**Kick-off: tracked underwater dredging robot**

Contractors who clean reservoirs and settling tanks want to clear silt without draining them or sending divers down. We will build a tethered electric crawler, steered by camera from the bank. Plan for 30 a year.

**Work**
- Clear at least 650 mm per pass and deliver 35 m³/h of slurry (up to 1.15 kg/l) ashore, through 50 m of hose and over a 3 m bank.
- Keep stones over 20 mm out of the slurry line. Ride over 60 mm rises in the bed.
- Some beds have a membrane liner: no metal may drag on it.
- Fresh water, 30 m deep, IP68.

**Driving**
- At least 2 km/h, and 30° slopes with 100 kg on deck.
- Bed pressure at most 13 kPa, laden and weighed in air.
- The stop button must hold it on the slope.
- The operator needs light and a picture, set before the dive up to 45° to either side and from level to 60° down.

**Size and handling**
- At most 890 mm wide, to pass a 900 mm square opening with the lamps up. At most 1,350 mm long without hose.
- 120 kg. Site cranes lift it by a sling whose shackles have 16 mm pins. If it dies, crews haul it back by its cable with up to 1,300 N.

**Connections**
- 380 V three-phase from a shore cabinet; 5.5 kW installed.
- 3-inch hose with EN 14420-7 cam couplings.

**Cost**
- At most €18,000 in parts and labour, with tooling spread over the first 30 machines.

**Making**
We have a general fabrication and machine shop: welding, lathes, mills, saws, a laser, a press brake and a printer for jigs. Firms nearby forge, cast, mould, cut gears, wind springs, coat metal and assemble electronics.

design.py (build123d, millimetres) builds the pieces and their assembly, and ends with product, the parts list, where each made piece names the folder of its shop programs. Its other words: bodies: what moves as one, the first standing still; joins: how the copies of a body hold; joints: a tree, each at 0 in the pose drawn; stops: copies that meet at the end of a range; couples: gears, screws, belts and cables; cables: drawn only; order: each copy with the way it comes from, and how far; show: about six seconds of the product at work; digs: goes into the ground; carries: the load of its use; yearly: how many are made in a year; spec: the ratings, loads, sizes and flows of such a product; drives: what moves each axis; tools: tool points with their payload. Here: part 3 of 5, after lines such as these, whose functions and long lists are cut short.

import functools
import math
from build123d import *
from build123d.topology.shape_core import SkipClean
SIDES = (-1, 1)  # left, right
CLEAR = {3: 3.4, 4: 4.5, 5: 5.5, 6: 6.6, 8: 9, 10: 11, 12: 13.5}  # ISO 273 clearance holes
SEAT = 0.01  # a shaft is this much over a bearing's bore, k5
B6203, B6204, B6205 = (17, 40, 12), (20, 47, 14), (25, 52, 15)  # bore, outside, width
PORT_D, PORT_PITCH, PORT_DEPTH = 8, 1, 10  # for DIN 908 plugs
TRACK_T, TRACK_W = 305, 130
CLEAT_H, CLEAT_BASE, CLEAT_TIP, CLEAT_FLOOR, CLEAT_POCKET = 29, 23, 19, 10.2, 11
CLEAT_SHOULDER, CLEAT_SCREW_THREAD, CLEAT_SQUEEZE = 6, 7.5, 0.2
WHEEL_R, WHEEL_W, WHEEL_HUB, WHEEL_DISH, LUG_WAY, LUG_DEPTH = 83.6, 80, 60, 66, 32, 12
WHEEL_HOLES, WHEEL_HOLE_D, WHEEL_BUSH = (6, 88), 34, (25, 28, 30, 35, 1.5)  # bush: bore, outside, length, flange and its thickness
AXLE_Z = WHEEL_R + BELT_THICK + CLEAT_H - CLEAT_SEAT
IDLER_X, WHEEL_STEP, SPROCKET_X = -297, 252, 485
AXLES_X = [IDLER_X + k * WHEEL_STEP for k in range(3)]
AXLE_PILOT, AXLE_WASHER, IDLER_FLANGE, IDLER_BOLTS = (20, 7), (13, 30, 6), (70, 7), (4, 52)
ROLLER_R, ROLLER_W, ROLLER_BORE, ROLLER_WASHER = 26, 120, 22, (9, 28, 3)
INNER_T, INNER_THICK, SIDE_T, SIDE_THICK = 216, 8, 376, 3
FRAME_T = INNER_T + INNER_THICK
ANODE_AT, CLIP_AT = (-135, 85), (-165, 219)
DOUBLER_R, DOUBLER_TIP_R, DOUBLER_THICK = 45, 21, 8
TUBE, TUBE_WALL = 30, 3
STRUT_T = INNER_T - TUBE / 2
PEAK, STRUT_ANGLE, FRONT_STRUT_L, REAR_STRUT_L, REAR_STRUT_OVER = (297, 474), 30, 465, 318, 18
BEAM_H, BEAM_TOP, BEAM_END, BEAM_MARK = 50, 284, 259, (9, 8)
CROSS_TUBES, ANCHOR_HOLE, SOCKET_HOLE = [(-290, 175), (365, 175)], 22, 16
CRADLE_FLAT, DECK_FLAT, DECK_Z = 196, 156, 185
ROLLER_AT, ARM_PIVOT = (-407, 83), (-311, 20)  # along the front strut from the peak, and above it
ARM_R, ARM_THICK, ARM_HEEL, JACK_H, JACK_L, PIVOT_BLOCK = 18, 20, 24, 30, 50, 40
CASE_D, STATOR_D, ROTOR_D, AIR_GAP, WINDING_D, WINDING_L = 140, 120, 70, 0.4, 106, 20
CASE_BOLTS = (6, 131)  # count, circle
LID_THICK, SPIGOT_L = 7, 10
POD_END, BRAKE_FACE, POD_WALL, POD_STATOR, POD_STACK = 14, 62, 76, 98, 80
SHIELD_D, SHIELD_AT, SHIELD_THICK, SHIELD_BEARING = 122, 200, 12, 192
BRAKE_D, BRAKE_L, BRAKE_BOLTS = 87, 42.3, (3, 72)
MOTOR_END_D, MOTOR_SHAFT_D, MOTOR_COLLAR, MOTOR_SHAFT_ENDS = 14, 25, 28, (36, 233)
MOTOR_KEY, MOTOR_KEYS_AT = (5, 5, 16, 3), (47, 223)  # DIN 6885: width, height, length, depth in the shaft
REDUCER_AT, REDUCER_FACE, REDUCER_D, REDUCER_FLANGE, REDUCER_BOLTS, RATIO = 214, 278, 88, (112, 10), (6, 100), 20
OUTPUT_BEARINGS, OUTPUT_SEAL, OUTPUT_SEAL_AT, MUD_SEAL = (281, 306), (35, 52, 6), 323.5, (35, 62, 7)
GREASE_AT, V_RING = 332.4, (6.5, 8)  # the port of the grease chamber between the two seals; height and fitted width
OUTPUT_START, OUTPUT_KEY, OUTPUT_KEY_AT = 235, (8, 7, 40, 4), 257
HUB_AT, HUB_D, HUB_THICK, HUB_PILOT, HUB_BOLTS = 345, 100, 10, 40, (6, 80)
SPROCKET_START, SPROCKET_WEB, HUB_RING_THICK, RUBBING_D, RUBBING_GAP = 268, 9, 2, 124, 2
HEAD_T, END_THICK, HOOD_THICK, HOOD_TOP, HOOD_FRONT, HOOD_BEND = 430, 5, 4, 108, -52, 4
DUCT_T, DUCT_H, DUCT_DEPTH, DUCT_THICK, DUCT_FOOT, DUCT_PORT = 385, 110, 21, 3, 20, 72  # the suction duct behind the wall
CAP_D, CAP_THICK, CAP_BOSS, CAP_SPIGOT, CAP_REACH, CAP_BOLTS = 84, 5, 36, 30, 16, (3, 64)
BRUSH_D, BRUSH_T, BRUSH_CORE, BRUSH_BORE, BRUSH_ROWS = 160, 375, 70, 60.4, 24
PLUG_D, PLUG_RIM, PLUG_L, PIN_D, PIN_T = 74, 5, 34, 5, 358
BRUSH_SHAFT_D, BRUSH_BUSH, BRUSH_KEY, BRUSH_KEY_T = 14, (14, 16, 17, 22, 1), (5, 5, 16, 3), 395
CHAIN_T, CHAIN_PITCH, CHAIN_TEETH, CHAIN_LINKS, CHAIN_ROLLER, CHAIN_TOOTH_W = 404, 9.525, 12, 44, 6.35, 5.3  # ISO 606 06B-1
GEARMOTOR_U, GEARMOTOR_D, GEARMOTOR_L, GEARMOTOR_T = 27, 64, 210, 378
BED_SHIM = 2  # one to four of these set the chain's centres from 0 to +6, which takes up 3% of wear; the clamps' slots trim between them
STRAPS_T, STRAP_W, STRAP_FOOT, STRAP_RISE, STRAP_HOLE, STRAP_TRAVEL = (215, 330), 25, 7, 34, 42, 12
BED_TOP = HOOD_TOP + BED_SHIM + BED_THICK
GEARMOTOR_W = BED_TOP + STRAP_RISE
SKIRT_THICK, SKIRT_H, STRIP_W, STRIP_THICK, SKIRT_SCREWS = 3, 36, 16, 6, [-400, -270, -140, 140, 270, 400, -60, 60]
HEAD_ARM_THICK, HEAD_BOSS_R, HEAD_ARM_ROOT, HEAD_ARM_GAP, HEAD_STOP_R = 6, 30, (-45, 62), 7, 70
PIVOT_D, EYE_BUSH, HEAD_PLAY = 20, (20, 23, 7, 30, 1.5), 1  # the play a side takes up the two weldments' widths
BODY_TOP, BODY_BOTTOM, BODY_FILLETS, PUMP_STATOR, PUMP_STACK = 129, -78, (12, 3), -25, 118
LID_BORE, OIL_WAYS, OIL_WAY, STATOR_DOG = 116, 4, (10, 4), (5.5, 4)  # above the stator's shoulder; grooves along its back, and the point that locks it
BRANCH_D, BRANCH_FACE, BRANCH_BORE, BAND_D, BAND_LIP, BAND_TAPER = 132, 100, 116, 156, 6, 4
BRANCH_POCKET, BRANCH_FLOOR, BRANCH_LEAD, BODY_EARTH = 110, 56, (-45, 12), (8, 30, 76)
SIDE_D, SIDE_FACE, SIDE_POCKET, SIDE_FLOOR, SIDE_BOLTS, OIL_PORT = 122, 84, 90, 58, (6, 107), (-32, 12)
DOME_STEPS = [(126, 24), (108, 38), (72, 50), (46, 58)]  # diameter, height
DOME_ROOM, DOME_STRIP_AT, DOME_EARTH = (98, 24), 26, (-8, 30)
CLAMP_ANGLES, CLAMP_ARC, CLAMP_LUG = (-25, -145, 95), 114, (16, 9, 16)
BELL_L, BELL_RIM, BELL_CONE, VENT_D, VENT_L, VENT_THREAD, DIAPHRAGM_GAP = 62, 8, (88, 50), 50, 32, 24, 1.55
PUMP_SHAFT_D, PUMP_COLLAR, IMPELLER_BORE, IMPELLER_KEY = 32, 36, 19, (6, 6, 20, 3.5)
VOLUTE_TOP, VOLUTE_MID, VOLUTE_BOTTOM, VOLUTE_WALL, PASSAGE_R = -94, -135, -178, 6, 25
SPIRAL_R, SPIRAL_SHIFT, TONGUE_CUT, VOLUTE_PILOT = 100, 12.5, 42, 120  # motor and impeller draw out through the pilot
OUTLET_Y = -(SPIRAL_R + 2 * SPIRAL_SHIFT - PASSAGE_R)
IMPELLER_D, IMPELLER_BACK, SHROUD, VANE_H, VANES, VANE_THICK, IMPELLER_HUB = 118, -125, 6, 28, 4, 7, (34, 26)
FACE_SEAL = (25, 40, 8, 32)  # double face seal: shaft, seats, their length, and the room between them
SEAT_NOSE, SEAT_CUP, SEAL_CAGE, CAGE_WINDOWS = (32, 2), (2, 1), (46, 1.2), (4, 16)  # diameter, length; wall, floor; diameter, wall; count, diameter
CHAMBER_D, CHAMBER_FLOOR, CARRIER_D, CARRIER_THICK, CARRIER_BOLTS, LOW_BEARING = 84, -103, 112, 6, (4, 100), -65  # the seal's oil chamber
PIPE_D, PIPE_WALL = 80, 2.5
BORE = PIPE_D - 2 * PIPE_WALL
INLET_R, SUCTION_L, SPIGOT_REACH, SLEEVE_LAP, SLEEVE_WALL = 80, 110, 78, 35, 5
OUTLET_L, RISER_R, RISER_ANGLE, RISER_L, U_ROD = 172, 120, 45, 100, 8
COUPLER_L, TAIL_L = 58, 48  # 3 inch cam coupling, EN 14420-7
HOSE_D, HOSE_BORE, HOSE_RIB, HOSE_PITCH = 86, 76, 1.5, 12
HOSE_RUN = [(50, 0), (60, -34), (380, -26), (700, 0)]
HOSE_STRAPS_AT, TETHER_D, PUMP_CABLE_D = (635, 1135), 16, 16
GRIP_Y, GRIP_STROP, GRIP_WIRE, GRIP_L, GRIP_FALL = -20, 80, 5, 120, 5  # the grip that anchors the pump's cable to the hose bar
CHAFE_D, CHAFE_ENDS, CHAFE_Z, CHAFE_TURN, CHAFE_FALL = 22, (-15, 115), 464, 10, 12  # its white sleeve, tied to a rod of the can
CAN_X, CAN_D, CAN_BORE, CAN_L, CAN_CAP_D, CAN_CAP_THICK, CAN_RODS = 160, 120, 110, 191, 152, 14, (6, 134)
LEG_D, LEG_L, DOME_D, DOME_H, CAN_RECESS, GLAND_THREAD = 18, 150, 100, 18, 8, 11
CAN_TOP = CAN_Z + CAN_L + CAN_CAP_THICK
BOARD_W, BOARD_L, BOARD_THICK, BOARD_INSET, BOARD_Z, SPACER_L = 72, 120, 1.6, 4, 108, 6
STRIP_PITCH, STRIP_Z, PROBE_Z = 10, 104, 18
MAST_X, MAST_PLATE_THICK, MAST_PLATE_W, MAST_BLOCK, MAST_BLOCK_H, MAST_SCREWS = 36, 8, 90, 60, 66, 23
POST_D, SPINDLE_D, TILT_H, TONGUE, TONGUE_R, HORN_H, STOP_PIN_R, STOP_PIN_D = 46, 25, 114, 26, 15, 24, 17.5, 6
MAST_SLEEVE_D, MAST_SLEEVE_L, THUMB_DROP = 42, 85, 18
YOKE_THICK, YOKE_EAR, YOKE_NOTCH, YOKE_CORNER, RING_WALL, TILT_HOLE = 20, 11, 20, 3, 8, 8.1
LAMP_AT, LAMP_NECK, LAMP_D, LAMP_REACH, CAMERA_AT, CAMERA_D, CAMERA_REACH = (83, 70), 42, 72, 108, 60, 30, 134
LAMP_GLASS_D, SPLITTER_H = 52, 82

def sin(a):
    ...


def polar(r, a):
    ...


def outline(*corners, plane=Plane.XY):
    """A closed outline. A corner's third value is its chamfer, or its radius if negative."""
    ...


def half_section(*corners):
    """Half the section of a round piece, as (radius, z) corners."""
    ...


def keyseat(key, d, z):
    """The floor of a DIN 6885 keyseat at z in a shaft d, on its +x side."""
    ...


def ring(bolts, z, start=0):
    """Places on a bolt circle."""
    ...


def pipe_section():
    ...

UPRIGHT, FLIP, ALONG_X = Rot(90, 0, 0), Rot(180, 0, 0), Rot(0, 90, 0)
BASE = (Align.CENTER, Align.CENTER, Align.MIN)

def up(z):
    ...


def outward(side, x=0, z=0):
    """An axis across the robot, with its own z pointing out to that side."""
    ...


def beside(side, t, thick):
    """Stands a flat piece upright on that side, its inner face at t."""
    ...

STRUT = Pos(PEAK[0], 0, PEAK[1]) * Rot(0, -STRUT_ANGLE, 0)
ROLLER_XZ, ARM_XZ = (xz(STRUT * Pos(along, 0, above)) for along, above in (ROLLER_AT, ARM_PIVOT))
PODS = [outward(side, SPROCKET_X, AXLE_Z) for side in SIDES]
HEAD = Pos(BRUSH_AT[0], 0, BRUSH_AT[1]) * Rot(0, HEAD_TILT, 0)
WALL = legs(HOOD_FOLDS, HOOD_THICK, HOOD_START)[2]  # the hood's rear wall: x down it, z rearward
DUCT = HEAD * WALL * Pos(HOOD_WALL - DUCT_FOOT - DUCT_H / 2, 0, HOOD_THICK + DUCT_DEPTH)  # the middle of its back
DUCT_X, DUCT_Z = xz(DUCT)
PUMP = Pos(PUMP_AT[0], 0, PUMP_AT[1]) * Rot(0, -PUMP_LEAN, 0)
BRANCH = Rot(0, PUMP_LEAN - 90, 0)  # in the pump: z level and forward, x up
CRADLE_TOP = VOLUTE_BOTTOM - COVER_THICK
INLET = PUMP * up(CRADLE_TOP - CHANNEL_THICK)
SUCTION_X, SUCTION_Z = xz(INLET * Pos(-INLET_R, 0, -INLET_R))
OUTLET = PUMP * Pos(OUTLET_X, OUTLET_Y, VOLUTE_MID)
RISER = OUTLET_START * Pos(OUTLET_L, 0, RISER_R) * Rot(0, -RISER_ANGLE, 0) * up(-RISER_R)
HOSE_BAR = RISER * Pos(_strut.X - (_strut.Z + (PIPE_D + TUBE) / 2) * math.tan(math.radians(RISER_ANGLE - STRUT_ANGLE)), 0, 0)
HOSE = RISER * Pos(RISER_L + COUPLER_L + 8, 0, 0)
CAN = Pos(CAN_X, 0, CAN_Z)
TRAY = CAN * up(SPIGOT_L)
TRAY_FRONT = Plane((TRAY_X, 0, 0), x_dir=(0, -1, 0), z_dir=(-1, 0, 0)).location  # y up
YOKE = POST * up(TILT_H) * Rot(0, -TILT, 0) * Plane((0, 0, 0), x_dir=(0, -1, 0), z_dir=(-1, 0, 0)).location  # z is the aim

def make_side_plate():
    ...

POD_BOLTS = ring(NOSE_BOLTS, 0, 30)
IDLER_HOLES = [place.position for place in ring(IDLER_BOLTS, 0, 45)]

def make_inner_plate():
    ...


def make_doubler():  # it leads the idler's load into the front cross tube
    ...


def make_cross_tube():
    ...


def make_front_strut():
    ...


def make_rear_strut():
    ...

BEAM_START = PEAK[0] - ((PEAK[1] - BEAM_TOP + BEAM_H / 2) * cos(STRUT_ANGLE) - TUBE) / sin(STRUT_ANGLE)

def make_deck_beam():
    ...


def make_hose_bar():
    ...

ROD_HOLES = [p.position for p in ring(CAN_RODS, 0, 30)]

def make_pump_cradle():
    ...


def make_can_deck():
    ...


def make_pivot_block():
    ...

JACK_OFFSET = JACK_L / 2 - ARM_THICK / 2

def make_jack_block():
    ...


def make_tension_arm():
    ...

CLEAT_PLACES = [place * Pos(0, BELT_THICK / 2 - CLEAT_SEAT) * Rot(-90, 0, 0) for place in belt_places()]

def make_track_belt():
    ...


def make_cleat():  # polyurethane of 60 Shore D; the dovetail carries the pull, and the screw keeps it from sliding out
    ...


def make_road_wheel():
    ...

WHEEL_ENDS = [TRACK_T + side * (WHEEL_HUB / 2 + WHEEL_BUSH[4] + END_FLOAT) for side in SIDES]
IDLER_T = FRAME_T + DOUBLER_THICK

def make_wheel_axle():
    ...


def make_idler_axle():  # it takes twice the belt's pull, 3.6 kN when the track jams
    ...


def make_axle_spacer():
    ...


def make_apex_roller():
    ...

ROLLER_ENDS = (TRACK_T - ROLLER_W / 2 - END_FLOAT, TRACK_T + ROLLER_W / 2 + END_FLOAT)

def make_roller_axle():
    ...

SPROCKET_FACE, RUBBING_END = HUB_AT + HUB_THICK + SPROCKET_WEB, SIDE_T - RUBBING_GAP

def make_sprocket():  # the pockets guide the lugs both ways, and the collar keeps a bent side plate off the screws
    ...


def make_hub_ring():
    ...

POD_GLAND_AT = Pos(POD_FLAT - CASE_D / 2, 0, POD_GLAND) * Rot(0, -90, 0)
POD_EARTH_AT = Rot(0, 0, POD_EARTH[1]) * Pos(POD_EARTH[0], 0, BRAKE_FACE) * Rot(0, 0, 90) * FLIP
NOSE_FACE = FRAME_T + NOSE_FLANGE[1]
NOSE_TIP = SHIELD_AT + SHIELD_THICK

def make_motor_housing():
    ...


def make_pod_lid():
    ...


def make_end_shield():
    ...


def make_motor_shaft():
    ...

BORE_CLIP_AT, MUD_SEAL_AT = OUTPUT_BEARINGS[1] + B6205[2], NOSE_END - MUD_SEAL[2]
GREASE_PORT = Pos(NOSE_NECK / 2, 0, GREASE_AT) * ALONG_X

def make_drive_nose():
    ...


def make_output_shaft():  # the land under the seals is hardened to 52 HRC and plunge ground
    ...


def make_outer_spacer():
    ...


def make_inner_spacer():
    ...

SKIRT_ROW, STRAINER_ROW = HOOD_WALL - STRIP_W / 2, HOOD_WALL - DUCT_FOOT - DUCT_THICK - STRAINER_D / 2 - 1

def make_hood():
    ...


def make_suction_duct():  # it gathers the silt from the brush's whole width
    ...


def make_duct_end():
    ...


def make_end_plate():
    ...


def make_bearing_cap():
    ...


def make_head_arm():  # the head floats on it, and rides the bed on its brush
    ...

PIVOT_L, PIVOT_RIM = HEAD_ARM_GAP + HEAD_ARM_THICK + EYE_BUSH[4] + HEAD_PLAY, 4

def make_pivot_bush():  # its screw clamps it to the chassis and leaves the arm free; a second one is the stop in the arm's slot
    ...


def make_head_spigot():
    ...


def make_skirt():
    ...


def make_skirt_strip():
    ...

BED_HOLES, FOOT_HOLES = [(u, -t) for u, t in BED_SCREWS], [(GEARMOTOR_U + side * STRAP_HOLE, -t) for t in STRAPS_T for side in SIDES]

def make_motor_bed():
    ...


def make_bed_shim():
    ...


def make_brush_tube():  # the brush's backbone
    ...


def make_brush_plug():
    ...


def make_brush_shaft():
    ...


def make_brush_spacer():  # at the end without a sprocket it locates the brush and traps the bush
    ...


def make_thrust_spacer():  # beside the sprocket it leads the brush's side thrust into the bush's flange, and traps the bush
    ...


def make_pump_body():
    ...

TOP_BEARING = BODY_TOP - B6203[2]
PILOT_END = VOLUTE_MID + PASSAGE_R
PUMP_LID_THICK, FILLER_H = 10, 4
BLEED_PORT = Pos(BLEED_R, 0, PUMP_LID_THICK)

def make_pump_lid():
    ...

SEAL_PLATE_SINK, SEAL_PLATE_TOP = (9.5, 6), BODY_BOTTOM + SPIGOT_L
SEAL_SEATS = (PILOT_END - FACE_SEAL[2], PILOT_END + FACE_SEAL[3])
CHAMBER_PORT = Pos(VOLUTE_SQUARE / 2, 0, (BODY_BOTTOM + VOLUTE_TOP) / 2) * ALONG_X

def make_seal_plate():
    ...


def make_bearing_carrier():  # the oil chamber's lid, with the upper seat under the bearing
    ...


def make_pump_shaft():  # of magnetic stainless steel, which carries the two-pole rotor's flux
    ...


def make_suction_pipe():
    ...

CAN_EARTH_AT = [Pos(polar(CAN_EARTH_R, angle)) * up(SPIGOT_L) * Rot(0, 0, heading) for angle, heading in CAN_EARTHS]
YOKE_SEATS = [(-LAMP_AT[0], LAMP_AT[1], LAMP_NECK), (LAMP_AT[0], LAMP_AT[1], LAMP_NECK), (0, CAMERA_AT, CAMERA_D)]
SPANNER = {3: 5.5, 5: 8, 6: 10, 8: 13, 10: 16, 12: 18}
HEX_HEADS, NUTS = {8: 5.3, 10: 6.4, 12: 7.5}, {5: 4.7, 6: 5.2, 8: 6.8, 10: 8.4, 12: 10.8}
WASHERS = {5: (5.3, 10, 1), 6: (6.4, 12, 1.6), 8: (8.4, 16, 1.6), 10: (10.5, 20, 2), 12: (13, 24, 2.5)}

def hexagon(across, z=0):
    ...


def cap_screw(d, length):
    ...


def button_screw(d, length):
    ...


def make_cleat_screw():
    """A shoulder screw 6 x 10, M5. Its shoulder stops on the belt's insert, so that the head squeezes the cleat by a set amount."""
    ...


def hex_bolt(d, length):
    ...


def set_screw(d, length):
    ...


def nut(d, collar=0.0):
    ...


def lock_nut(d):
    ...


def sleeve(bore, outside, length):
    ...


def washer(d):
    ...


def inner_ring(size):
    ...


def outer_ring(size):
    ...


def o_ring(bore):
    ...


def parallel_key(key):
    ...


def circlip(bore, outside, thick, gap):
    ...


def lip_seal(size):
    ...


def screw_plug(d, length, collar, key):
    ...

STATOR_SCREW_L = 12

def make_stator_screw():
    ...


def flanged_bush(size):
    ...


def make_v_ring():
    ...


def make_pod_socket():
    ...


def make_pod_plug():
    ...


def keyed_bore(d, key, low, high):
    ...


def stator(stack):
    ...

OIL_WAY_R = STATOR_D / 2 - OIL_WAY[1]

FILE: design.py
def make_pump_stator():
    with BuildPart() as part:
        add(stator(PUMP_STACK))
        with PolarLocations(OIL_WAY_R, OIL_WAYS):
            Box(2 * OIL_WAY[1], OIL_WAY[0], PUMP_STACK, align=(Align.MIN, Align.CENTER, Align.MIN), mode=Mode.SUBTRACT)
        with Locations(up(-PUMP_STATOR) * UPRIGHT * up(OIL_WAY_R)):  # drilled through the body's hole once the stator is in
            Hole(STATOR_DOG[0] / 2 + 0.05, STATOR_DOG[1])
    return part.part


def rotor(stack, bore):
    r = ROTOR_D / 2
    with BuildPart() as part:  # laminations with a cast cage and its end rings
        revolve(half_section((bore / 2, 0), (r - 12, 0), (r - 12, -8), (r - 1, -8), (r - 1, 0), (r, 0), (r, stack), (r - 1, stack), (r - 1, stack + 8), (r - 12, stack + 8), (r - 12, stack),
                             (bore / 2, stack)), Axis.Z)
    return part.part


def make_brake_body():
    with BuildPart() as brake:
        revolve(half_section((12.5, 0), (BRAKE_D / 2, 0), (BRAKE_D / 2, 6), (12.5, 6)), Axis.Z)  # friction flange
        revolve(half_section((12.5, 12), (BRAKE_D / 2, 12), (BRAKE_D / 2, BRAKE_L, 1), (12.5, BRAKE_L)), Axis.Z)  # armature and coil
        with Locations(*ring(BRAKE_BOLTS, 0)):
            Cylinder(4, 13, align=BASE)
            Hole(4.3 / 2)
    return brake.part


def make_brake_disc():
    with BuildPart() as disc:
        revolve(half_section((0, 6.3), (31, 6.3), (31, 11.7), (11.5, 11.7), (11.5, 24), (0, 24)), Axis.Z)
        add(keyed_bore(MOTOR_END_D, MOTOR_KEY, 0, 30), mode=Mode.SUBTRACT)
    return disc.part


REDUCER_SPLIT = OUTPUT_START - 1


def make_reducer_case():
    flange, back = REDUCER_FLANGE[0] / 2 - 0.03, REDUCER_FACE - REDUCER_FLANGE[1]
    with BuildPart() as case:
        revolve(half_section((20.1, REDUCER_AT), (REDUCER_D / 2, REDUCER_AT, 2), (REDUCER_D / 2, back), (flange, back), (flange, REDUCER_FACE, 1), (20.1, REDUCER_FACE)), Axis.Z)
        with Locations(*ring(REDUCER_BOLTS, REDUCER_FACE)):
            Hole(CLEAR[6] / 2, REDUCER_FLANGE[1])
    return case.part


def reducer_hub(d, key, low, high):
    with BuildPart() as hub:
        with Locations(up(low)):
            Cylinder(20, high - low, align=BASE)
        add(keyed_bore(d, key, low, high), mode=Mode.SUBTRACT)
    return hub.part


def make_face_seal_seat():
    bore, r, nose, length = (FACE_SEAL[0] + 1) / 2, FACE_SEAL[1] / 2 - SEAT_CUP[0], SEAT_NOSE[0] / 2, FACE_SEAL[2]
    with BuildPart() as seat:
        revolve(half_section((bore, SEAT_CUP[1]), (r, SEAT_CUP[1]), (r, length), (nose, length), (nose, length + SEAT_NOSE[1]), (bore, length + SEAT_NOSE[1])), Axis.Z)
    return seat.part


def make_face_seal_cup():
    r, outside, length = FACE_SEAL[1] / 2 - SEAT_CUP[0], FACE_SEAL[1] / 2 + 0.3, FACE_SEAL[2]
    with BuildPart() as cup:
        revolve(half_section((r - 3, 0), (outside, 0), (outside, length), (r, length), (r, SEAT_CUP[1]), (r - 3, SEAT_CUP[1])), Axis.Z)
    return cup.part


def make_face_seal_cage():  # its lips keep both seats in their bores against the water's pressure
    (d, wall), lip, length = SEAL_CAGE, SEAT_NOSE[0] / 2, FACE_SEAL[3]
    with BuildPart() as cage:
        revolve(half_section((lip, 0), (d / 2, 0, -2 * wall), (d / 2, length, -2 * wall), (lip, length),
                             (lip, length - wall), (d / 2 - wall, length - wall, -wall), (d / 2 - wall, wall, -wall), (lip, wall)), Axis.Z)
        with PolarLocations(0, CAGE_WINDOWS[0]):
            with Locations(up(length / 2) * ALONG_X):
                Cylinder(CAGE_WINDOWS[1] / 2, d, align=BASE, mode=Mode.SUBTRACT)
    return cage.part


def make_face_seal_head():
    r, length = FACE_SEAL[0] / 2 - 0.03, FACE_SEAL[3] - 2 * SEAT_NOSE[1]
    half = [(r, 4), (r + 1, 4), (r + 1, 0), (r + 3, 0), (r + 3, 2), (r + 8, 2), (r + 8, 6), (r + 5, 8), (r + 8, 10), (r + 5, 12)]
    with BuildPart() as head:  # one spring presses both faces
        revolve(half_section(*half, (r + 8, length / 2), *[(a, length - z) for a, z in half[::-1]]), Axis.Z)
    return head.part


def make_diaphragm():
    r = BELL_CONE[0] / 2 - 8
    with BuildPart() as cup:
        revolve(half_section((0, 17), (r - 10, 17, -4), (r - 2, 0, -3), (SIDE_D / 2, 0), (SIDE_D / 2, 2), (r - 0.7, 2, -1), (r - 8.7, 19, -6), (0, 19)), Axis.Z)
        with Locations(*ring(SIDE_BOLTS, 2)):
            Hole(CLEAR[5] / 2)
    return cup.part


CLAMP_GAP = 2 * (BAND_D / 2 + 3) * sin(60 - CLAMP_ARC / 2)
CLAMP_BOLT = Pos(BAND_D / 2 + 3 + CLAMP_LUG[0] / 2, 0, 0) * UPRIGHT


def make_band_segment():
    r, foot, half = BAND_D / 2, BRANCH_D / 2 + 3, BAND_LIP + 0.75 * BAND_TAPER
    side = [(r + 0.8, BAND_LIP), (r, BAND_LIP), (foot, half), (foot, half + 2), (r + 3, BAND_LIP + 2.5)]
    with BuildPart() as segment:
        revolve(Rot(0, 0, 60 - CLAMP_ARC / 2) * half_section(*side, *[(a, -b) for a, b in side[::-1]]), Axis.Z, CLAMP_ARC)
        for angle, way in ((0, -1), (120, 1)):  # lugs for the draw bolts
            with Locations(Rot(0, 0, angle) * CLAMP_BOLT * up(way * (CLAMP_GAP + CLAMP_LUG[1]) / 2)):
                with Locations((-1.3, 0, 0)):
                    Box(CLAMP_LUG[0] + 2.6, CLAMP_LUG[2], CLAMP_LUG[1])
                Cylinder(CLEAR[6] / 2, CLAMP_LUG[1], mode=Mode.SUBTRACT)
    return segment.part


def terminal_strip(poles):
    along = [(k - (poles - 1) / 2) * STRIP_PITCH for k in range(poles)]
    with BuildPart() as strip:
        Box(poles * STRIP_PITCH - 1, 19, 4, align=BASE)
        with Locations(*[(x, 0, 0) for x in along]):
            Box(4.2, 19, 15.5, align=BASE)
        with Locations(*[(x, side * 7, 6.5) for x in along for side in SIDES]):
            Box(7, 5, 7)
        with Locations(*[Pos(x, 0, 6.5) * UPRIGHT for x in along]):
            Cylinder(1.75, 19, mode=Mode.SUBTRACT)
        with Locations(*[(side * (poles / 2 - (1 if poles < 8 else 2)) * STRIP_PITCH, 0, 0) for side in SIDES]):
            Hole(3.2 / 2)
    return strip.part


def make_leak_probe():
    with BuildPart() as probe:
        Box(20, 12, 4, align=BASE)
        Hole(3.2 / 2)
        with Locations((-6, -11, 2), (6, -11, 2)):
            Cylinder(1, 11, rotation=(90, 0, 0))
    return probe.part


def make_ring_terminal():
    with BuildPart() as terminal:
        with BuildSketch():
            Circle(4)
            Rectangle(14, 4, align=(Align.MIN, Align.CENTER))
        extrude(amount=0.8)
        with Locations((10.5, 0, 2.3)):
            Cylinder(2.2, 7, rotation=(0, 90, 0))
        Hole(4.3 / 2)
    return terminal.part


def make_anode():
    with BuildPart() as anode:
        revolve(half_section((CLEAR[8] / 2, 0), (25, 0), (22, 12, -3), (CLEAR[8] / 2, 12)), Axis.Z)
    return anode.part


def make_brush():
    bristles = outline((BRUSH_CORE / 2 - 1, -1.8), (BRUSH_D / 2, -6), (BRUSH_D / 2, 6), (BRUSH_CORE / 2 - 1, 1.8))
    with BuildPart() as brush:
        with BuildSketch():
            Circle(BRUSH_CORE / 2)
            Circle(BRUSH_BORE / 2, mode=Mode.SUBTRACT)
            with PolarLocations(0, BRUSH_ROWS, 180 / BRUSH_ROWS):
                add(bristles)
        extrude(amount=BRUSH_T, both=True)
        with Locations(*[up(side * PIN_T) * UPRIGHT for side in SIDES]):
            Hole(PIN_D / 2)
    return brush.part


CHAIN_R = CHAIN_PITCH / 2 / sin(180 / CHAIN_TEETH)
CHAIN_SPAN, CHAIN_ANGLE = math.hypot(GEARMOTOR_U, GEARMOTOR_W), math.degrees(math.atan2(GEARMOTOR_W, GEARMOTOR_U))
SPROCKET_HUB = (25, 20)


def make_chain_sprocket():
    with BuildPart() as sprocket:
        Cylinder(CHAIN_R + 1.8, CHAIN_TOOTH_W)
        with PolarLocations(CHAIN_R, CHAIN_TEETH):
            Cylinder(CHAIN_ROLLER / 2 + 0.1, 6, mode=Mode.SUBTRACT)
        Cylinder(SPROCKET_HUB[0] / 2, SPROCKET_HUB[1], align=(Align.CENTER, Align.CENTER, Align.MAX))
        add(keyed_bore(BRUSH_SHAFT_D, BRUSH_KEY, -30, 10), mode=Mode.SUBTRACT)
        with Locations(up(-12) * Rot(0, -90, 0)):
            Cylinder(2.5, 20, align=BASE, mode=Mode.SUBTRACT)
    return sprocket.part


def make_chain():
    run, wrap = CHAIN_LINKS // 2 - CHAIN_TEETH // 2, CHAIN_TEETH // 2
    half = [Vector(k * CHAIN_SPAN / run, -CHAIN_R) for k in range(run)] + [Vector(CHAIN_SPAN, 0) + polar(CHAIN_R, k * 180 / wrap - 90) for k in range(wrap)]
    pins = half + [Vector(CHAIN_SPAN, 0) - p for p in half]
    with BuildPart() as chain:
        with BuildSketch() as plates:
            SlotCenterPoint((CHAIN_SPAN / 2, 0), (0, 0), 2 * CHAIN_R + 8.2)
            SlotCenterPoint((CHAIN_SPAN / 2, 0), (0, 0), 2 * CHAIN_R - 8.2, mode=Mode.SUBTRACT)
        for side in SIDES:
            extrude(up(side * 2.86) * plates.sketch, side * 2.5)
        with Locations(*pins):
            Cylinder(CHAIN_ROLLER / 2, 5.72)
            Cylinder(1.64, 13.5)
    return chain.part


def make_gearmotor_case():
    r, back = GEARMOTOR_D / 2, GEARMOTOR_T - GEARMOTOR_L
    with BuildPart() as case:
        revolve(half_section((0, back), (4.5, back), (4.5, back - 24), (9, back - 24, 2), (9, back), (r, back, -4), (r, back + 14), (r - 1, back + 15), (r, back + 16), (r, GEARMOTOR_T - 20),
                             (r - 1, GEARMOTOR_T - 19), (r, GEARMOTOR_T - 18), (r, GEARMOTOR_T, 3), (10.1, GEARMOTOR_T), (10.1, GEARMOTOR_T - 30), (0, GEARMOTOR_T - 30)), Axis.Z)
    return case.part


def make_motor_clamp():
    r = GEARMOTOR_D / 2
    with BuildPart() as clamp:
        with BuildSketch(Plane.XZ):
            Rectangle(2 * STRAP_HOLE + STRAP_TRAVEL + 16, STRAP_FOOT, align=(Align.CENTER, Align.MIN))
            with Locations((0, STRAP_RISE)):
                Circle(r + 1.2)
                with Locations((-13, r + 3), (13, r + 3)):  # loops of the T-bolt
                    Circle(6.5)
                Circle(r, mode=Mode.SUBTRACT)
                Rectangle(6, 2 * r, align=(Align.CENTER, Align.MIN), mode=Mode.SUBTRACT)
        extrude(amount=STRAP_W / 2, both=True)
        with Locations(Pos(-8, 0, STRAP_RISE + r + 5) * ALONG_X):
            Cylinder(3, 50)
        extrude(Pos(-8, 0, STRAP_RISE + r + 5) * ALONG_X * hexagon(SPANNER[6], -18), 7)
        with BuildSketch():  # the motor slides in these slots to trim the chain
            with Locations(*[(side * STRAP_HOLE, 0) for side in SIDES]):
                SlotCenterToCenter(STRAP_TRAVEL, CLEAR[6])
        extrude(amount=STRAP_FOOT, mode=Mode.SUBTRACT)
    return clamp.part


def make_gearmotor_shaft():
    with BuildPart() as shaft:
        revolve(half_section((0, GEARMOTOR_T - 29.9), (10, GEARMOTOR_T - 29.9), (10, GEARMOTOR_T + 3), (BRUSH_SHAFT_D / 2, GEARMOTOR_T + 3), (BRUSH_SHAFT_D / 2, CHAIN_T + 5, 0.5), (0, CHAIN_T + 5)), Axis.Z)
        extrude(keyseat(BRUSH_KEY, BRUSH_SHAFT_D, BRUSH_KEY_T), BRUSH_KEY[1], mode=Mode.SUBTRACT)
    return shaft.part


def weld_elbow(radius, angle):
    with BuildPart() as elbow:
        revolve(pipe_section(), Axis((0, 0, radius), (0, -1, 0)), angle)
    return elbow.part


SLEEVE_START = DUCT_X + SPIGOT_REACH - SLEEVE_LAP
SLEEVE_L = SUCTION_X - SUCTION_L + SLEEVE_LAP - SLEEVE_START
SLEEVE_CLAMPS, CUFF_L, SLEEVE_STRETCH = (10, SLEEVE_L - 22), SLEEVE_LAP + 5, 1


def make_sleeve_cuff():
    return sleeve(PIPE_D - SLEEVE_STRETCH, PIPE_D + 2 * SLEEVE_WALL, CUFF_L)


def make_suction_sleeve():
    r, folds = PIPE_D / 2, 4
    step = (SLEEVE_L - 2 * SLEEVE_LAP - 16) / folds
    wave = [(0, CUFF_L)] + [(lift, SLEEVE_LAP + 8 + (k + at) * step) for k in range(folds) for lift, at in ((0, 0.1), (6, 0.4), (6, 0.6), (0, 0.9))] + [(0, SLEEVE_L)]
    with BuildPart() as hose:
        revolve(half_section(*[(r - SLEEVE_STRETCH / 2 + lift, z) for lift, z in wave], *[(r + SLEEVE_WALL + lift, z) for lift, z in wave[::-1]]), Axis.Z)
    return hose.part


def hose_clamp(d):
    with BuildPart() as clamp:
        add(sleeve(d, d + 1.6, 12))
        with Locations((-d / 2 - 5, 0, 6)):
            Box(9, 20, 12)
            Cylinder(3.5, 32, rotation=(90, 0, 0))
    return clamp.part


def make_cam_adapter():
    with BuildPart() as adapter:
        revolve(half_section((BORE / 2, 0), (PIPE_D / 2, 0), (PIPE_D / 2, 12), (45.7, 14), (45.7, 24), (41.5, 28), (41.5, 34), (45.7, 38), (45.7, COUPLER_L - 8, 1.5), (BORE / 2, COUPLER_L - 8)), Axis.Z)
    return adapter.part


HOSE_CLAMPS = (4, 24)


def make_cam_coupler():
    seat, end, tail = COUPLER_L - 8, COUPLER_L + 8, HOSE_BORE / 2
    barbs = [corner for z in HOSE_CLAMPS for corner in ((tail, end + z), (tail - 0.8, end + z + 10), (tail, end + z + 10))]
    with BuildPart() as coupler:
        revolve(half_section((45.75, 14), (55, 14, 1.5), (55, 20), (52, 22), (52, COUPLER_L, -5), (tail + 6, COUPLER_L), (tail + 6, end), (tail, end), *barbs, (tail, end + TAIL_L, 1.5),
                             (tail - 2, end + TAIL_L), (tail - 2, seat), (45.75, seat)), Axis.Z)
        for side in SIDES:  # ears and cam arms
            with Locations((0, side * 57, 32)):
                Box(24, 16, 20)
                Cylinder(3, 30, rotation=(0, 90, 0))
            with Locations((0, side * 61, 62)):
                Box(11, 7, 52)
    return coupler.part


def hose_place(s):
    """The place s along the hose, x ahead."""
    place = Location()
    for length, turn in HOSE_RUN:
        part = min(s, length)
        radius = length / math.radians(turn) if turn else 0
        place *= up(radius) * Rot(0, -turn * part / length, 0) * up(-radius) if turn else Pos(part, 0, 0)
        s -= part
    return place


HOSE_L = sum(length for length, turn in HOSE_RUN)
HOSE_CUFF = HOSE_D - 2 * HOSE_RIB


def make_hose():
    cuff, ribs = 40, int((HOSE_L - 44) / HOSE_PITCH)
    outside = [(0, HOSE_CUFF)] + [(cuff + (k + at) * HOSE_PITCH, d) for k in range(ribs) for at, d in ((0, HOSE_CUFF), (0.5, HOSE_D))] + [(HOSE_L - 5, HOSE_CUFF), (HOSE_L, HOSE_CUFF)]
    inside = [(s, HOSE_BORE) for s in (0, *range(HOSE_RUN[0][0], HOSE_L - HOSE_RUN[-1][0] + 1, 20), HOSE_L)]
    rims = [[Wire.make_circle(d / 2, Plane(hose_place(s) * ALONG_X)) for s, d in rows] for rows in (outside, inside)]
    skins = [Shell.make_loft(wires, ruled=True) for wires in rims]
    with SkipClean(), BuildPart() as hose:
        add(Solid(Shell([*skins[0].faces(), *skins[1].faces(), *(Face(rims[0][k], [rims[1][k]]) for k in (0, -1))])).fix())
    return hose.part


STRAP_CABLES = [polar(HOSE_D / 2 + TETHER_D / 2 + 0.5, a) for a in (-42, -15)]  # tether, pump cable


def make_hose_strap():
    with BuildPart() as strap:
        with BuildSketch():
            for grow, mode in ((1.5, Mode.ADD), (0, Mode.SUBTRACT)):
                Circle(HOSE_D / 2 + grow, mode=mode)
                SlotArc(Edge.make_three_point_arc(STRAP_CABLES[0], (STRAP_CABLES[0] + STRAP_CABLES[1]).normalized() * STRAP_CABLES[0].length, STRAP_CABLES[1]), TETHER_D + 2 + 2 * grow, mode=mode)
        extrude(amount=4.5, both=True)
    return strap.part


ANCHOR_Z, ANCHOR_L = 22, 80


def make_tether_anchor():
    with BuildPart() as anchor:
        Box(TUBE, 62, 6, align=BASE)
        with Locations(up(ANCHOR_Z) * ALONG_X):
            Cylinder(15, ANCHOR_L)
        Box(TUBE, 20, ANCHOR_Z, align=BASE)
        Cylinder(8, ANCHOR_Z + 34, align=BASE)
        with Locations((0, -ANCHOR_HOLE, 6), (0, ANCHOR_HOLE, 6)):
            Hole(CLEAR[6] / 2)
    return anchor.part


STOCKING = Pos(GRIP_STROP, 0, GRIP_WIRE / 2) * Rot(0, RISER_ANGLE + GRIP_FALL, 0) * up(PUMP_CABLE_D / 2 + 1) * ALONG_X


def make_cable_grip():  # a mesh stocking, its strop and eye
    with BuildPart() as grip:
        Cylinder(10, GRIP_WIRE, align=BASE)
        with Locations(up(GRIP_WIRE / 2 + 0.1) * ALONG_X):
            Cylinder(GRIP_WIRE / 2 - 0.2, GRIP_STROP + 4, align=BASE)
        with Locations(STOCKING * up(-4)):
            Cylinder(PUMP_CABLE_D / 2 + 2, GRIP_L, align=BASE)
        with Locations(STOCKING * up(-10)):
            Cylinder(PUMP_CABLE_D / 2, GRIP_L + 10, align=BASE, mode=Mode.SUBTRACT)
        Cylinder(CLEAR[8] / 2, 3 * GRIP_WIRE, mode=Mode.SUBTRACT)
    return grip.part


CHAFE_LOOP = Pos(0, -CHAFE_D / 2 - 5, 0) * Rot(0, 90 + CHAFE_FALL, 0)


def make_chafe_tie():  # crossed between the rod and the sleeve
    with BuildPart() as tie:
        for mode, wall in ((Mode.ADD, 1.2), (Mode.SUBTRACT, 0)):
            Cylinder(4 + wall, 9, mode=mode)
            with Locations(CHAFE_LOOP):
                Cylinder(CHAFE_D / 2 + wall, 9, mode=mode)
    return tie.part


LAMP_TAIL, LAMP_NUT, CAMERA_TAIL, CAMERA_BACK = -74, -46, -26, -12


def make_lamp():
    r, neck, face = LAMP_D / 2, LAMP_NECK / 2 - 0.05, LAMP_REACH
    with BuildPart() as lamp:
        revolve(half_section((0, -22), (neck, -22, -7), (neck, YOKE_THICK / 2), (neck + 4, YOKE_THICK / 2, 1), (neck + 4, 46), (r - 2, 60, -5), (r - 2, face - 16), (r, face - 15), (r, face - 7), (r - 0.8, face - 6), (r, face - 5),
                             (r, face, -2), (r - 6, face), (r - 6, face - 7), (0, face - 7)), Axis.Z)
    return lamp.part


def make_lamp_glass():
    with BuildPart() as glass:
        revolve(half_section((0, LAMP_REACH - 7), (LAMP_GLASS_D / 2, LAMP_REACH - 7), (LAMP_GLASS_D / 2, LAMP_REACH - 3), (0, LAMP_REACH - 3)), Axis.Z)
    return glass.part


def make_lamp_plug():
    with BuildPart() as plug:
        revolve(half_section((0, -22), (8, -22), (8, -28), (10.5, -28, 1), (10.5, -36), (9.5, -37), (10.5, -38), (10.5, LAMP_NUT, 2), (0, LAMP_NUT)), Axis.Z)
    return plug.part


def boot(d, root, tail):
    with BuildPart() as part:
        revolve(half_section((0, root), (d / 2, root), (d / 2, root - 5, -2), (6, root - 7), (4.5, tail), (0, tail)), Axis.Z)
    return part.part


CAMERA_NOSE = (18, 5, 12)  # ring round the port: diameter, length, bore

def make_camera():
    r, (nose, long, bore) = CAMERA_D / 2 - 0.05, CAMERA_NOSE
    with BuildPart() as camera:
        revolve(half_section((0, CAMERA_BACK), (r, CAMERA_BACK, 0.5), (r, CAMERA_REACH - 16), (r - 1, CAMERA_REACH - 15), (r, CAMERA_REACH - 14), (r, CAMERA_REACH, 1.5), (nose / 2, CAMERA_REACH),
                             (nose / 2, CAMERA_REACH + long, 1), (bore / 2, CAMERA_REACH + long), (bore / 2, CAMERA_REACH), (0, CAMERA_REACH)), Axis.Z)
    return camera.part


def make_camera_dome():
    r, top = CAMERA_NOSE[2] / 2, CAMERA_REACH + CAMERA_NOSE[1] + 3
    with BuildPart() as dome:
        revolve(half_section((0, CAMERA_REACH), (r, CAMERA_REACH), (r, top, -4), (0, top)), Axis.Z)
    return dome.part


SPLITTER = (20, 36, 44)


def make_cable_splitter():
    with BuildPart() as block:
        with BuildSketch(Plane.XY.offset(-12)):
            with Locations((POST_D / 2 + SPLITTER[0] / 2 - 2, 0)):
                RectangleRounded(SPLITTER[0] + 4, SPLITTER[1], 4)
            Circle(POST_D / 2, mode=Mode.SUBTRACT)
        extrude(amount=SPLITTER[2])
        with Locations(ALONG_X):
            Hole(CLEAR[5] / 2)
    return block.part


# ================================================================ places of the copies
def on_pods(*places):
    return [pod * place for pod in PODS for place in places]


def on_axles(place):
    return [outward(side, x, AXLE_Z) * place for side in SIDES for x in AXLES_X]


def on_rollers(*places):
    return [outward(side, *ROLLER_XZ) * place for side in SIDES for place in places]


def on_brush(place):
    """Both ends of the brush, turned so that a tooth gap faces the motor."""
    return [HEAD * Rot(0, -CHAIN_ANGLE, 0) * outward(side) * place for side in SIDES]


def down(z):
    """Points a screw the other way: its head lies below z."""
    return up(z) * FLIP


def flipped(places):
    return [place * FLIP for place in places]


def key_place(key, d, z):
    return Plane((d / 2 - key[3], 0, z), x_dir=(0, 0, 1), z_dir=(1, 0, 0)).location


BELTS = [Pos(0, side * TRACK_T, 0) * UPRIGHT for side in SIDES]
JACKS = [STRUT * Pos(ROLLER_AT[0], side * (INNER_T + ARM_THICK / 2), 0) for side in SIDES]
ARM_ANGLE = math.degrees(math.atan2(ROLLER_XZ[1] - ARM_XZ[1], ROLLER_XZ[0] - ARM_XZ[0]))
PIVOTS, HEAD_STOPS = ([outward(side, x, AXLE_Z) for side in SIDES] for x in (IDLER_X, IDLER_X + HEAD_STOP_R))
ROAD_AXLES = [outward(side, x, AXLE_Z) for side in SIDES for x in AXLES_X[1:]]
IDLER_SCREWS = [pivot * Pos(p) for pivot in PIVOTS for p in IDLER_HOLES]
ANODES = [outward(side, *ANODE_AT) for side in SIDES]
HEAD_ARM_T = INNER_T - HEAD_ARM_GAP - HEAD_ARM_THICK
CAPS = [HEAD * beside(side, HEAD_T + END_THICK, 0) * Rot(0, 90 + 90 * side, 0) for side in SIDES]
GEARMOTOR = HEAD * Pos(GEARMOTOR_U, 0, GEARMOTOR_W) * Rot(0, -CHAIN_ANGLE, 0) * outward(-1)
CHAIN_WHEELS = [on_brush(up(CHAIN_T))[0], GEARMOTOR * up(CHAIN_T)]
STRAPS = [HEAD * Pos(GEARMOTOR_U, -t, BED_TOP) for t in STRAPS_T]
STRAP_FEET = [strap * Pos(side * STRAP_HOLE, 0, STRAP_FOOT) for strap in STRAPS for side in SIDES]
SKIRT = HEAD * WALL * Pos(SKIRT_ROW, 0, HOOD_THICK)
SKIRT_SQUEEZED = SKIRT_THICK - 0.5
SLEEVE = Pos(SLEEVE_START, 0, SUCTION_Z) * ALONG_X
DOME = PUMP * BRANCH * up(BRANCH_FACE)
DOME_GLAND = DOME * up(DOME_STEPS[-1][1]) * Rot(0, 0, -35)
BELL = PUMP * UPRIGHT * up(SIDE_FACE)
IMPELLER = PUMP * down(IMPELLER_BACK)
SEAT_FLOORS = [PUMP * up(SEAL_SEATS[0]), PUMP * down(SEAL_SEATS[1] + FACE_SEAL[2])]
FLANGE = OUTLET * ALONG_X
COUPLING = RISER * Pos(RISER_L, 0, 0) * ALONG_X
HOSE_STRAPS = [HOSE * hose_place(s) * ALONG_X for s in HOSE_STRAPS_AT]
BANDS = [DOME * Rot(0, 0, angle) for angle in CLAMP_ANGLES]
EARTHS = [*on_pods(POD_EARTH_AT), DOME * Pos(DOME_EARTH) * down(DOME_ROOM[1]), PUMP * BRANCH * Pos(BODY_EARTH), *[CAN * place for place in CAN_EARTH_AT]]
ANCHOR = Pos(CROSS_TUBES[1][0], 0, CROSS_TUBES[1][1] + TUBE / 2)
GRIP = HOSE_BAR * Pos(0, GRIP_Y - OUTLET_Y, -PIPE_D / 2)
CHAFE = Pos(CAN_X, -CAN_RODS[1] / 2, CHAFE_Z) * Rot(0, 0, CHAFE_TURN)
PLATE_CLIP = Plane((CLIP_AT[0], -INNER_T, CLIP_AT[1]), x_dir=(0, 0, -1), z_dir=(0, 1, 0)).location
TUBE_CLIP = Pos(CROSS_TUBES[0][0], -ANCHOR_HOLE, CROSS_TUBES[0][1] + TUBE / 2) * Rot(0, 0, 90)
LID = CAN * up(CAN_L)
HANDLE = LID * up(CAN_CAP_THICK + DOME_H)
BOARD = TRAY * TRAY_FRONT * Pos(0, BOARD_Z, SPACER_L)
MAST = Pos(MAST_X, 0, CAN_TOP)
THUMB = MAST * Pos(0.05 - SPINDLE_D / 2 - 30, 0, -THUMB_DROP) * Rot(0, -90, 0)
LAMPS, CAMERA = [YOKE * Pos(x, y) for x, y, d in YOKE_SEATS[:2]], YOKE * Pos(0, CAMERA_AT)
TILT_BOLT = YOKE * ALONG_X
ROD_L, MAST_ROD_L = 240, 250
ROD_TOPS = [Pos(p) * up(CAN_L + CAN_CAP_THICK + MAST_PLATE_THICK * (p.X < -1)) for p in ROD_HOLES]


def at(places, piece):
    return [place * piece for place in places]


if __name__ == "__main__":
    assembly = Compound(children=[
        # chassis
        *at([beside(side, INNER_T, INNER_THICK) for side in SIDES], make_inner_plate()),  # Inner plate
        *at([Pos(IDLER_X, 0, AXLE_Z) * beside(side, FRAME_T, DOUBLER_THICK) for side in SIDES], make_doubler()),  # Doubler
        *at([Pos(x, 0, z) * Rot(0, 0, 90) for x, z in CROSS_TUBES], make_cross_tube()),  # Cross tube
        PUMP * up(CRADLE_TOP) * make_pump_cradle(),  # Pump cradle
        Pos(CAN_X, 0, DECK_Z) * make_can_deck(),  # Can deck
        *at([STRUT * Pos(-FRONT_STRUT_L, side * STRUT_T, -TUBE / 2) for side in SIDES], make_front_strut()),  # Front strut
        *at([STRUT * Pos(TUBE / 2, side * STRUT_T, REAR_STRUT_OVER) * ALONG_X for side in SIDES], make_rear_strut()),  # Rear strut
        *at([Pos(BEAM_START, side * STRUT_T, BEAM_TOP - BEAM_H / 2) for side in SIDES], make_deck_beam()),  # Deck beam
        HOSE_BAR * Pos(0, -OUTLET_Y, -(PIPE_D + TUBE) / 2) * Rot(0, 0, 90) * make_hose_bar(),  # Hose bar
        *at([STRUT * Pos(ARM_PIVOT[0], side * STRUT_T, 0) for side in SIDES], make_pivot_block()),  # Pivot block
        *at([jack * Rot(0, 0, 90 - 90 * side) * Pos(0, -JACK_OFFSET, 0) for jack, side in zip(JACKS, SIDES)], make_jack_block()),  # Jack block
        INLET * ALONG_X * Rot(180, 0, 0) * weld_elbow(INLET_R, 90),  # Inlet elbow
        Pos(SUCTION_X, 0, SUCTION_Z) * make_suction_pipe(),  # Suction pipe
        *at([place * down(INNER_T) for place in ANODES], make_anode()),  # Anode
        *at([place * down(INNER_T - 12) for place in ANODES], cap_screw(8, 35)),  # Anode screw
        *at([place * up(FRAME_T) for place in ANODES], lock_nut(8)),  # Anode nut
        # drive pods
        *at(PODS, make_motor_housing()),  # Motor housing
        *at(on_pods(up(POD_STATOR)), stator(POD_STACK)),  # Drive stator
        *at(on_pods(up(POD_STATOR)), rotor(POD_STACK, MOTOR_SHAFT_D)),  # Drive rotor
        *at(PODS, make_motor_shaft()),  # Motor shaft
        *at(on_pods(up(POD_WALL - B6203[2])), inner_ring(B6203)),  # Rear bearing inner
        *at(on_pods(up(POD_WALL - B6203[2])), outer_ring(B6203)),  # Rear bearing outer
        *at(on_pods(up(SHIELD_BEARING)), inner_ring(B6204)),  # Front bearing inner
        *at(on_pods(up(SHIELD_BEARING)), outer_ring(B6204)),  # Front bearing outer
        *at(PODS, make_end_shield()),  # End shield
        *at(on_pods(*[key_place(MOTOR_KEY, MOTOR_END_D, z) for z in MOTOR_KEYS_AT]), parallel_key(MOTOR_KEY)),  # Motor key
        *at(on_pods(down(BRAKE_FACE)), make_brake_body()),  # Brake body
        *at(on_pods(down(BRAKE_FACE)), make_brake_disc()),  # Brake disc
        *at(on_pods(*flipped(ring(BRAKE_BOLTS, BRAKE_FACE - BRAKE_L))), cap_screw(4, 50)),  # Brake screw
        *at(on_pods(up(POD_END)), make_pod_lid()),  # Pod lid
        *at(on_pods(up(POD_END + SPIGOT_L / 2)), o_ring(STATOR_D)),  # Pod lid ring
        *at(on_pods(*flipped(ring(CASE_BOLTS, POD_END - LID_THICK, 30))), button_screw(5, 16)),  # Pod lid screw
        *at(on_pods(POD_GLAND_AT), make_pod_socket()),  # Pod socket
        *at(on_pods(POD_GLAND_AT), make_pod_plug()),  # Pod plug
        *at(PODS, make_drive_nose()),  # Drive nose
        *at(on_pods(up((NOSE_TIP + FRAME_T) / 2)), o_ring(SHIELD_D)),  # Nose ring
        *at(on_pods(*ring(CASE_BOLTS, NOSE_FACE, 30)), cap_screw(5, 20)),  # Nose screw
        *at(PODS, make_reducer_case()),  # Reducer case
        *at(PODS, reducer_hub(MOTOR_END_D, MOTOR_KEY, REDUCER_AT, REDUCER_SPLIT - 0.1)),  # Reducer input
        *at(PODS, reducer_hub(B6205[0] + 2 * SEAT, OUTPUT_KEY, REDUCER_SPLIT + 0.1, REDUCER_FACE)),  # Reducer output
        *at(on_pods(*flipped(ring(REDUCER_BOLTS, REDUCER_FACE - REDUCER_FLANGE[1]))), cap_screw(6, 20)),  # Reducer screw
        *at(PODS, make_output_shaft()),  # Output shaft
        *at(on_pods(key_place(OUTPUT_KEY, B6205[0], OUTPUT_KEY_AT)), parallel_key(OUTPUT_KEY)),  # Output key
        *at(on_pods(*map(up, OUTPUT_BEARINGS)), inner_ring(B6205)),  # Output bearing inner
        *at(on_pods(*map(up, OUTPUT_BEARINGS)), outer_ring(B6205)),  # Output bearing outer
        *at(on_pods(up(OUTPUT_BEARINGS[0] + B6205[2])), make_inner_spacer()),  # Inner spacer
        *at(on_pods(up(OUTPUT_BEARINGS[0] + B6205[2])), make_outer_spacer()),  # Outer spacer
        *at(on_pods(up(BORE_CLIP_AT)), circlip(45.6, 55, 2, 7.6)),  # Bore circlip
        *at(on_pods(up(OUTPUT_BEARINGS[0] - 1.2)), circlip(23.9, 29.9, 1.2, 4.2)),  # Shaft circlip
        *at(on_pods(up(OUTPUT_SEAL_AT)), lip_seal(OUTPUT_SEAL)),  # Output seal
        *at(on_pods(up(MUD_SEAL_AT)), lip_seal(MUD_SEAL)),  # Mud seal
        *at(on_pods(GREASE_PORT), set_screw(5, 8)),  # Grease plug
        *at(on_pods(up(SPROCKET_START - V_RING[1])), make_v_ring()),  # V ring
        *at(on_pods(*[bolt * down(INNER_T) for bolt in POD_BOLTS]), cap_screw(6, 20)),  # Pod screw
        # tracks
        *at(PODS, make_sprocket()),  # Sprocket
        *at(on_pods(up(SPROCKET_FACE)), make_hub_ring()),  # Hub ring
        *at(on_pods(*ring(HUB_BOLTS, SPROCKET_FACE + HUB_RING_THICK)), button_screw(8, 20)),  # Sprocket screw
        *at(PIVOTS, make_idler_axle()),  # Idler axle
        *at([place * down(INNER_T) for place in IDLER_SCREWS], button_screw(8, 35)),  # Idler screw
        *at([place * up(IDLER_T + IDLER_FLANGE[1]) for place in IDLER_SCREWS], lock_nut(8)),  # Idler nut
        *at(ROAD_AXLES, make_wheel_axle()),  # Wheel axle
        *at([place * down(INNER_T) for place in ROAD_AXLES], sleeve(*AXLE_WASHER)),  # Axle washer
        *at([place * down(INNER_T - AXLE_WASHER[2]) for place in ROAD_AXLES], cap_screw(12, 30)),  # Axle screw
        *at(on_axles(up(TRACK_T)), make_road_wheel()),  # Road wheel
        *at([wheel * end for wheel in on_axles(up(TRACK_T)) for end in (up(-WHEEL_HUB / 2), down(WHEEL_HUB / 2))], flanged_bush(WHEEL_BUSH)),  # Wheel bush
        *at(on_axles(up(WHEEL_ENDS[1])), make_axle_spacer()),  # Axle spacer
        *at([Pos(ARM_XZ[0], 0, ARM_XZ[1]) * beside(side, INNER_T, ARM_THICK) * Rot(0, 0, ARM_ANGLE) for side in SIDES], make_tension_arm()),  # Tension arm
        *at([outward(side, *ARM_XZ) * down(INNER_T - TUBE) for side in SIDES], cap_screw(12, 50)),  # Arm screw
        *at([jack * up(ROLLER_AT[1] - ARM_HEEL - HEX_HEADS[10]) for jack in JACKS], hex_bolt(10, 60)),  # Jack bolt
        *at([jack * up(JACK_H) for jack in JACKS], nut(10)),  # Jack nut
        *at(on_rollers(up(0)), make_roller_axle()),  # Roller axle
        *at(on_rollers(up(TRACK_T)), make_apex_roller()),  # Apex roller
        *at(on_rollers(down(INNER_T), up(ROLLER_ENDS[1])), sleeve(*ROLLER_WASHER)),  # Roller washer
        *at(on_rollers(down(INNER_T - ROLLER_WASHER[2]), up(ROLLER_ENDS[1] + ROLLER_WASHER[2])), button_screw(8, 20)),  # Roller screw
        *at(BELTS, make_track_belt()),  # Track belt
        *at([belt * place for belt in BELTS for place in CLEAT_PLACES], make_cleat()),  # Cleat
        *at([belt * place * up(CLEAT_FLOOR - CLEAT_SQUEEZE) for belt in BELTS for place in CLEAT_PLACES], make_cleat_screw()),  # Cleat screw
        *at([beside(side, SIDE_T, SIDE_THICK) for side in SIDES], make_side_plate()),  # Side plate
        *at(on_axles(up(SIDE_T + SIDE_THICK)), washer(10)),  # Plate washer
        *at(on_axles(up(SIDE_T + SIDE_THICK + WASHERS[10][2])), button_screw(10, 20)),  # Plate screw
        # brush head
        HEAD * make_hood(),  # Hood
        *at([HEAD * beside(side, HEAD_T, END_THICK) for side in SIDES], make_end_plate()),  # End plate
        *at([Pos(IDLER_X, 0, AXLE_Z) * beside(side, HEAD_ARM_T, HEAD_ARM_THICK) for side in SIDES], make_head_arm()),  # Head arm
        *at([place * up(HEAD_ARM_T) for place in PIVOTS], flanged_bush(EYE_BUSH)),  # Eye bush
        DUCT * make_suction_duct(),  # Suction duct
        *at([DUCT * beside(side, DUCT_T, DUCT_THICK) for side in SIDES], make_duct_end()),  # Duct end
        Pos(DUCT_X, 0, SUCTION_Z) * make_head_spigot(),  # Head spigot
        *at([place * down(INNER_T) for place in PIVOTS + HEAD_STOPS], make_pivot_bush()),  # Pivot bush
        *at([place * down(INNER_T - PIVOT_L - PIVOT_RIM) for place in PIVOTS], cap_screw(12, 45)),  # Pivot screw
        *at([place * down(INNER_T - PIVOT_L - PIVOT_RIM) for place in HEAD_STOPS], hex_bolt(12, 45)),  # Stop bolt
        *at([place * up(FRAME_T) for place in HEAD_STOPS], lock_nut(12)),  # Stop nut
        SKIRT * make_skirt(),  # Skirt
        SKIRT * up(SKIRT_SQUEEZED) * make_skirt_strip(),  # Skirt strip
        *at([SKIRT * Pos(0, y, -HOOD_THICK) * FLIP for y in SKIRT_SCREWS], button_screw(5, 12)),  # Skirt screw
        on_brush(up(0))[0] * make_brush(),  # Brush
        on_brush(up(0))[0] * make_brush_tube(),  # Brush tube
        *at(on_brush(up(0)), make_brush_plug()),  # Brush plug
        *at(on_brush(up(0)), make_brush_shaft()),  # Brush shaft
        *at(on_brush(up(PIN_T) * UPRIGHT * up(-BRUSH_CORE / 2)), sleeve(PIN_D - 2, PIN_D + 0.08, BRUSH_CORE)),  # Brush pin
        on_brush(up(BRUSH_T + PLUG_RIM))[1] * make_brush_spacer(),  # Brush spacer
        CHAIN_WHEELS[0] * up(CHAIN_TOOTH_W / 2) * make_thrust_spacer(),  # Thrust spacer
        *at(CAPS, make_bearing_cap()),  # Bearing cap
        *at([cap * up(-END_THICK - CAP_REACH) for cap in CAPS], flanged_bush(BRUSH_BUSH)),  # Brush bush
        *at([cap * place for cap in CAPS for place in ring(CAP_BOLTS, CAP_THICK, 90)], button_screw(5, 10)),  # Cap screw
        HEAD * up(HOOD_TOP) * make_bed_shim(),  # Bed shim
        HEAD * up(HOOD_TOP + BED_SHIM) * make_motor_bed(),  # Motor bed
        *at([HEAD * Pos(u, y, BED_TOP) for u, y in BED_HOLES], button_screw(6, 25)),  # Bed screw
        *at([HEAD * Pos(u, y) * down(HOOD_TOP - HOOD_THICK) for u, y in BED_HOLES], lock_nut(6)),  # Bed nut
        GEARMOTOR * make_gearmotor_case(),  # Gearmotor case
        GEARMOTOR * make_gearmotor_shaft(),  # Gearmotor shaft
        *at(STRAPS, make_motor_clamp()),  # Motor clamp
        *at(STRAP_FEET, washer(6)),  # Foot washer
        *at([foot * up(WASHERS[6][2]) for foot in STRAP_FEET], button_screw(6, 16)),  # Foot screw
        *at(CHAIN_WHEELS, make_chain_sprocket()),  # Chain sprocket
        *at([wheel * key_place(BRUSH_KEY, BRUSH_SHAFT_D, BRUSH_KEY_T - CHAIN_T) for wheel in CHAIN_WHEELS], parallel_key(BRUSH_KEY)),  # Chain key
        *at([wheel * up(-12) * Rot(0, -90, 0) * up(BRUSH_SHAFT_D / 2 + 6) for wheel in CHAIN_WHEELS], set_screw(5, 6)),  # Chain set screw
        CHAIN_WHEELS[0] * make_chain(),  # Chain
        SLEEVE * make_sleeve_cuff(),  # Sleeve cuff
        SLEEVE * make_suction_sleeve(),  # Suction sleeve
        *at([SLEEVE * up(z) for z in SLEEVE_CLAMPS], hose_clamp(PIPE_D + 2 * SLEEVE_WALL)),  # Sleeve clamp
        # pump
        PUMP * make_pump_body(),  # Pump body
        PUMP * up(PUMP_STATOR) * make_pump_stator(),  # Pump stator
        PUMP * UPRIGHT * up(OIL_WAY_R + STATOR_SCREW_L + 0.5) * make_stator_screw(),  # Stator screw
        PUMP * up(PUMP_STATOR) * rotor(PUMP_STACK, PUMP_SHAFT_D),  # Pump rotor
        PUMP * make_pump_shaft(),  # Pump shaft
        PUMP * up(TOP_BEARING) * inner_ring(B6203),  # Top bearing inner
        PUMP * up(TOP_BEARING) * outer_ring(B6203),  # Top bearing outer
        PUMP * up(LOW_BEARING) * inner_ring(B6205),  # Low bearing inner
        PUMP * up(LOW_BEARING) * outer_ring(B6205),  # Low bearing outer
        PUMP * up(BODY_TOP) * make_pump_lid(),  # Pump lid
        PUMP * up(BODY_TOP - SPIGOT_L / 2) * o_ring(LID_BORE),  # Pump lid ring
        PUMP * up(BODY_BOTTOM + SPIGOT_L / 2) * o_ring(STATOR_D),  # Pump ring
        *at([PUMP * place for place in ring(CASE_BOLTS, BODY_TOP + PUMP_LID_THICK, 30)], button_screw(5, 20)),  # Pump lid screw
        PUMP * up(BODY_TOP + PUMP_LID_THICK + FILLER_H) * screw_plug(12, 12, 17, 6),  # Filler plug
        *at([PUMP * up(BODY_TOP) * BLEED_PORT, PUMP * CHAMBER_PORT], screw_plug(PORT_D, 8, 12, 4)),  # Port plug
        PUMP * make_seal_plate(),  # Seal plate
        *at([PUMP * place for place in flipped(ring(CASE_BOLTS, VOLUTE_TOP + SEAL_PLATE_SINK[1], 30))], cap_screw(5, 20)),  # Seal plate screw
        PUMP * make_bearing_carrier(),  # Bearing carrier
        PUMP * up((SEAL_PLATE_TOP + SEAL_SEATS[1]) / 2) * o_ring(CHAMBER_D),  # Carrier ring
        *at([PUMP * place for place in ring(CARRIER_BOLTS, SEAL_PLATE_TOP + CARRIER_THICK, 45)], cap_screw(5, 16)),  # Carrier screw
        *at(SEAT_FLOORS, make_face_seal_seat()),  # Face seal seat
        *at(SEAT_FLOORS, make_face_seal_cup()),  # Face seal cup
        PUMP * up(PILOT_END) * make_face_seal_cage(),  # Face seal cage
        PUMP * up(PILOT_END + SEAT_NOSE[1]) * make_face_seal_head(),  # Face seal head
        PUMP * up((VOLUTE_TOP + PILOT_END) / 2) * o_ring(VOLUTE_PILOT),  # Pilot ring
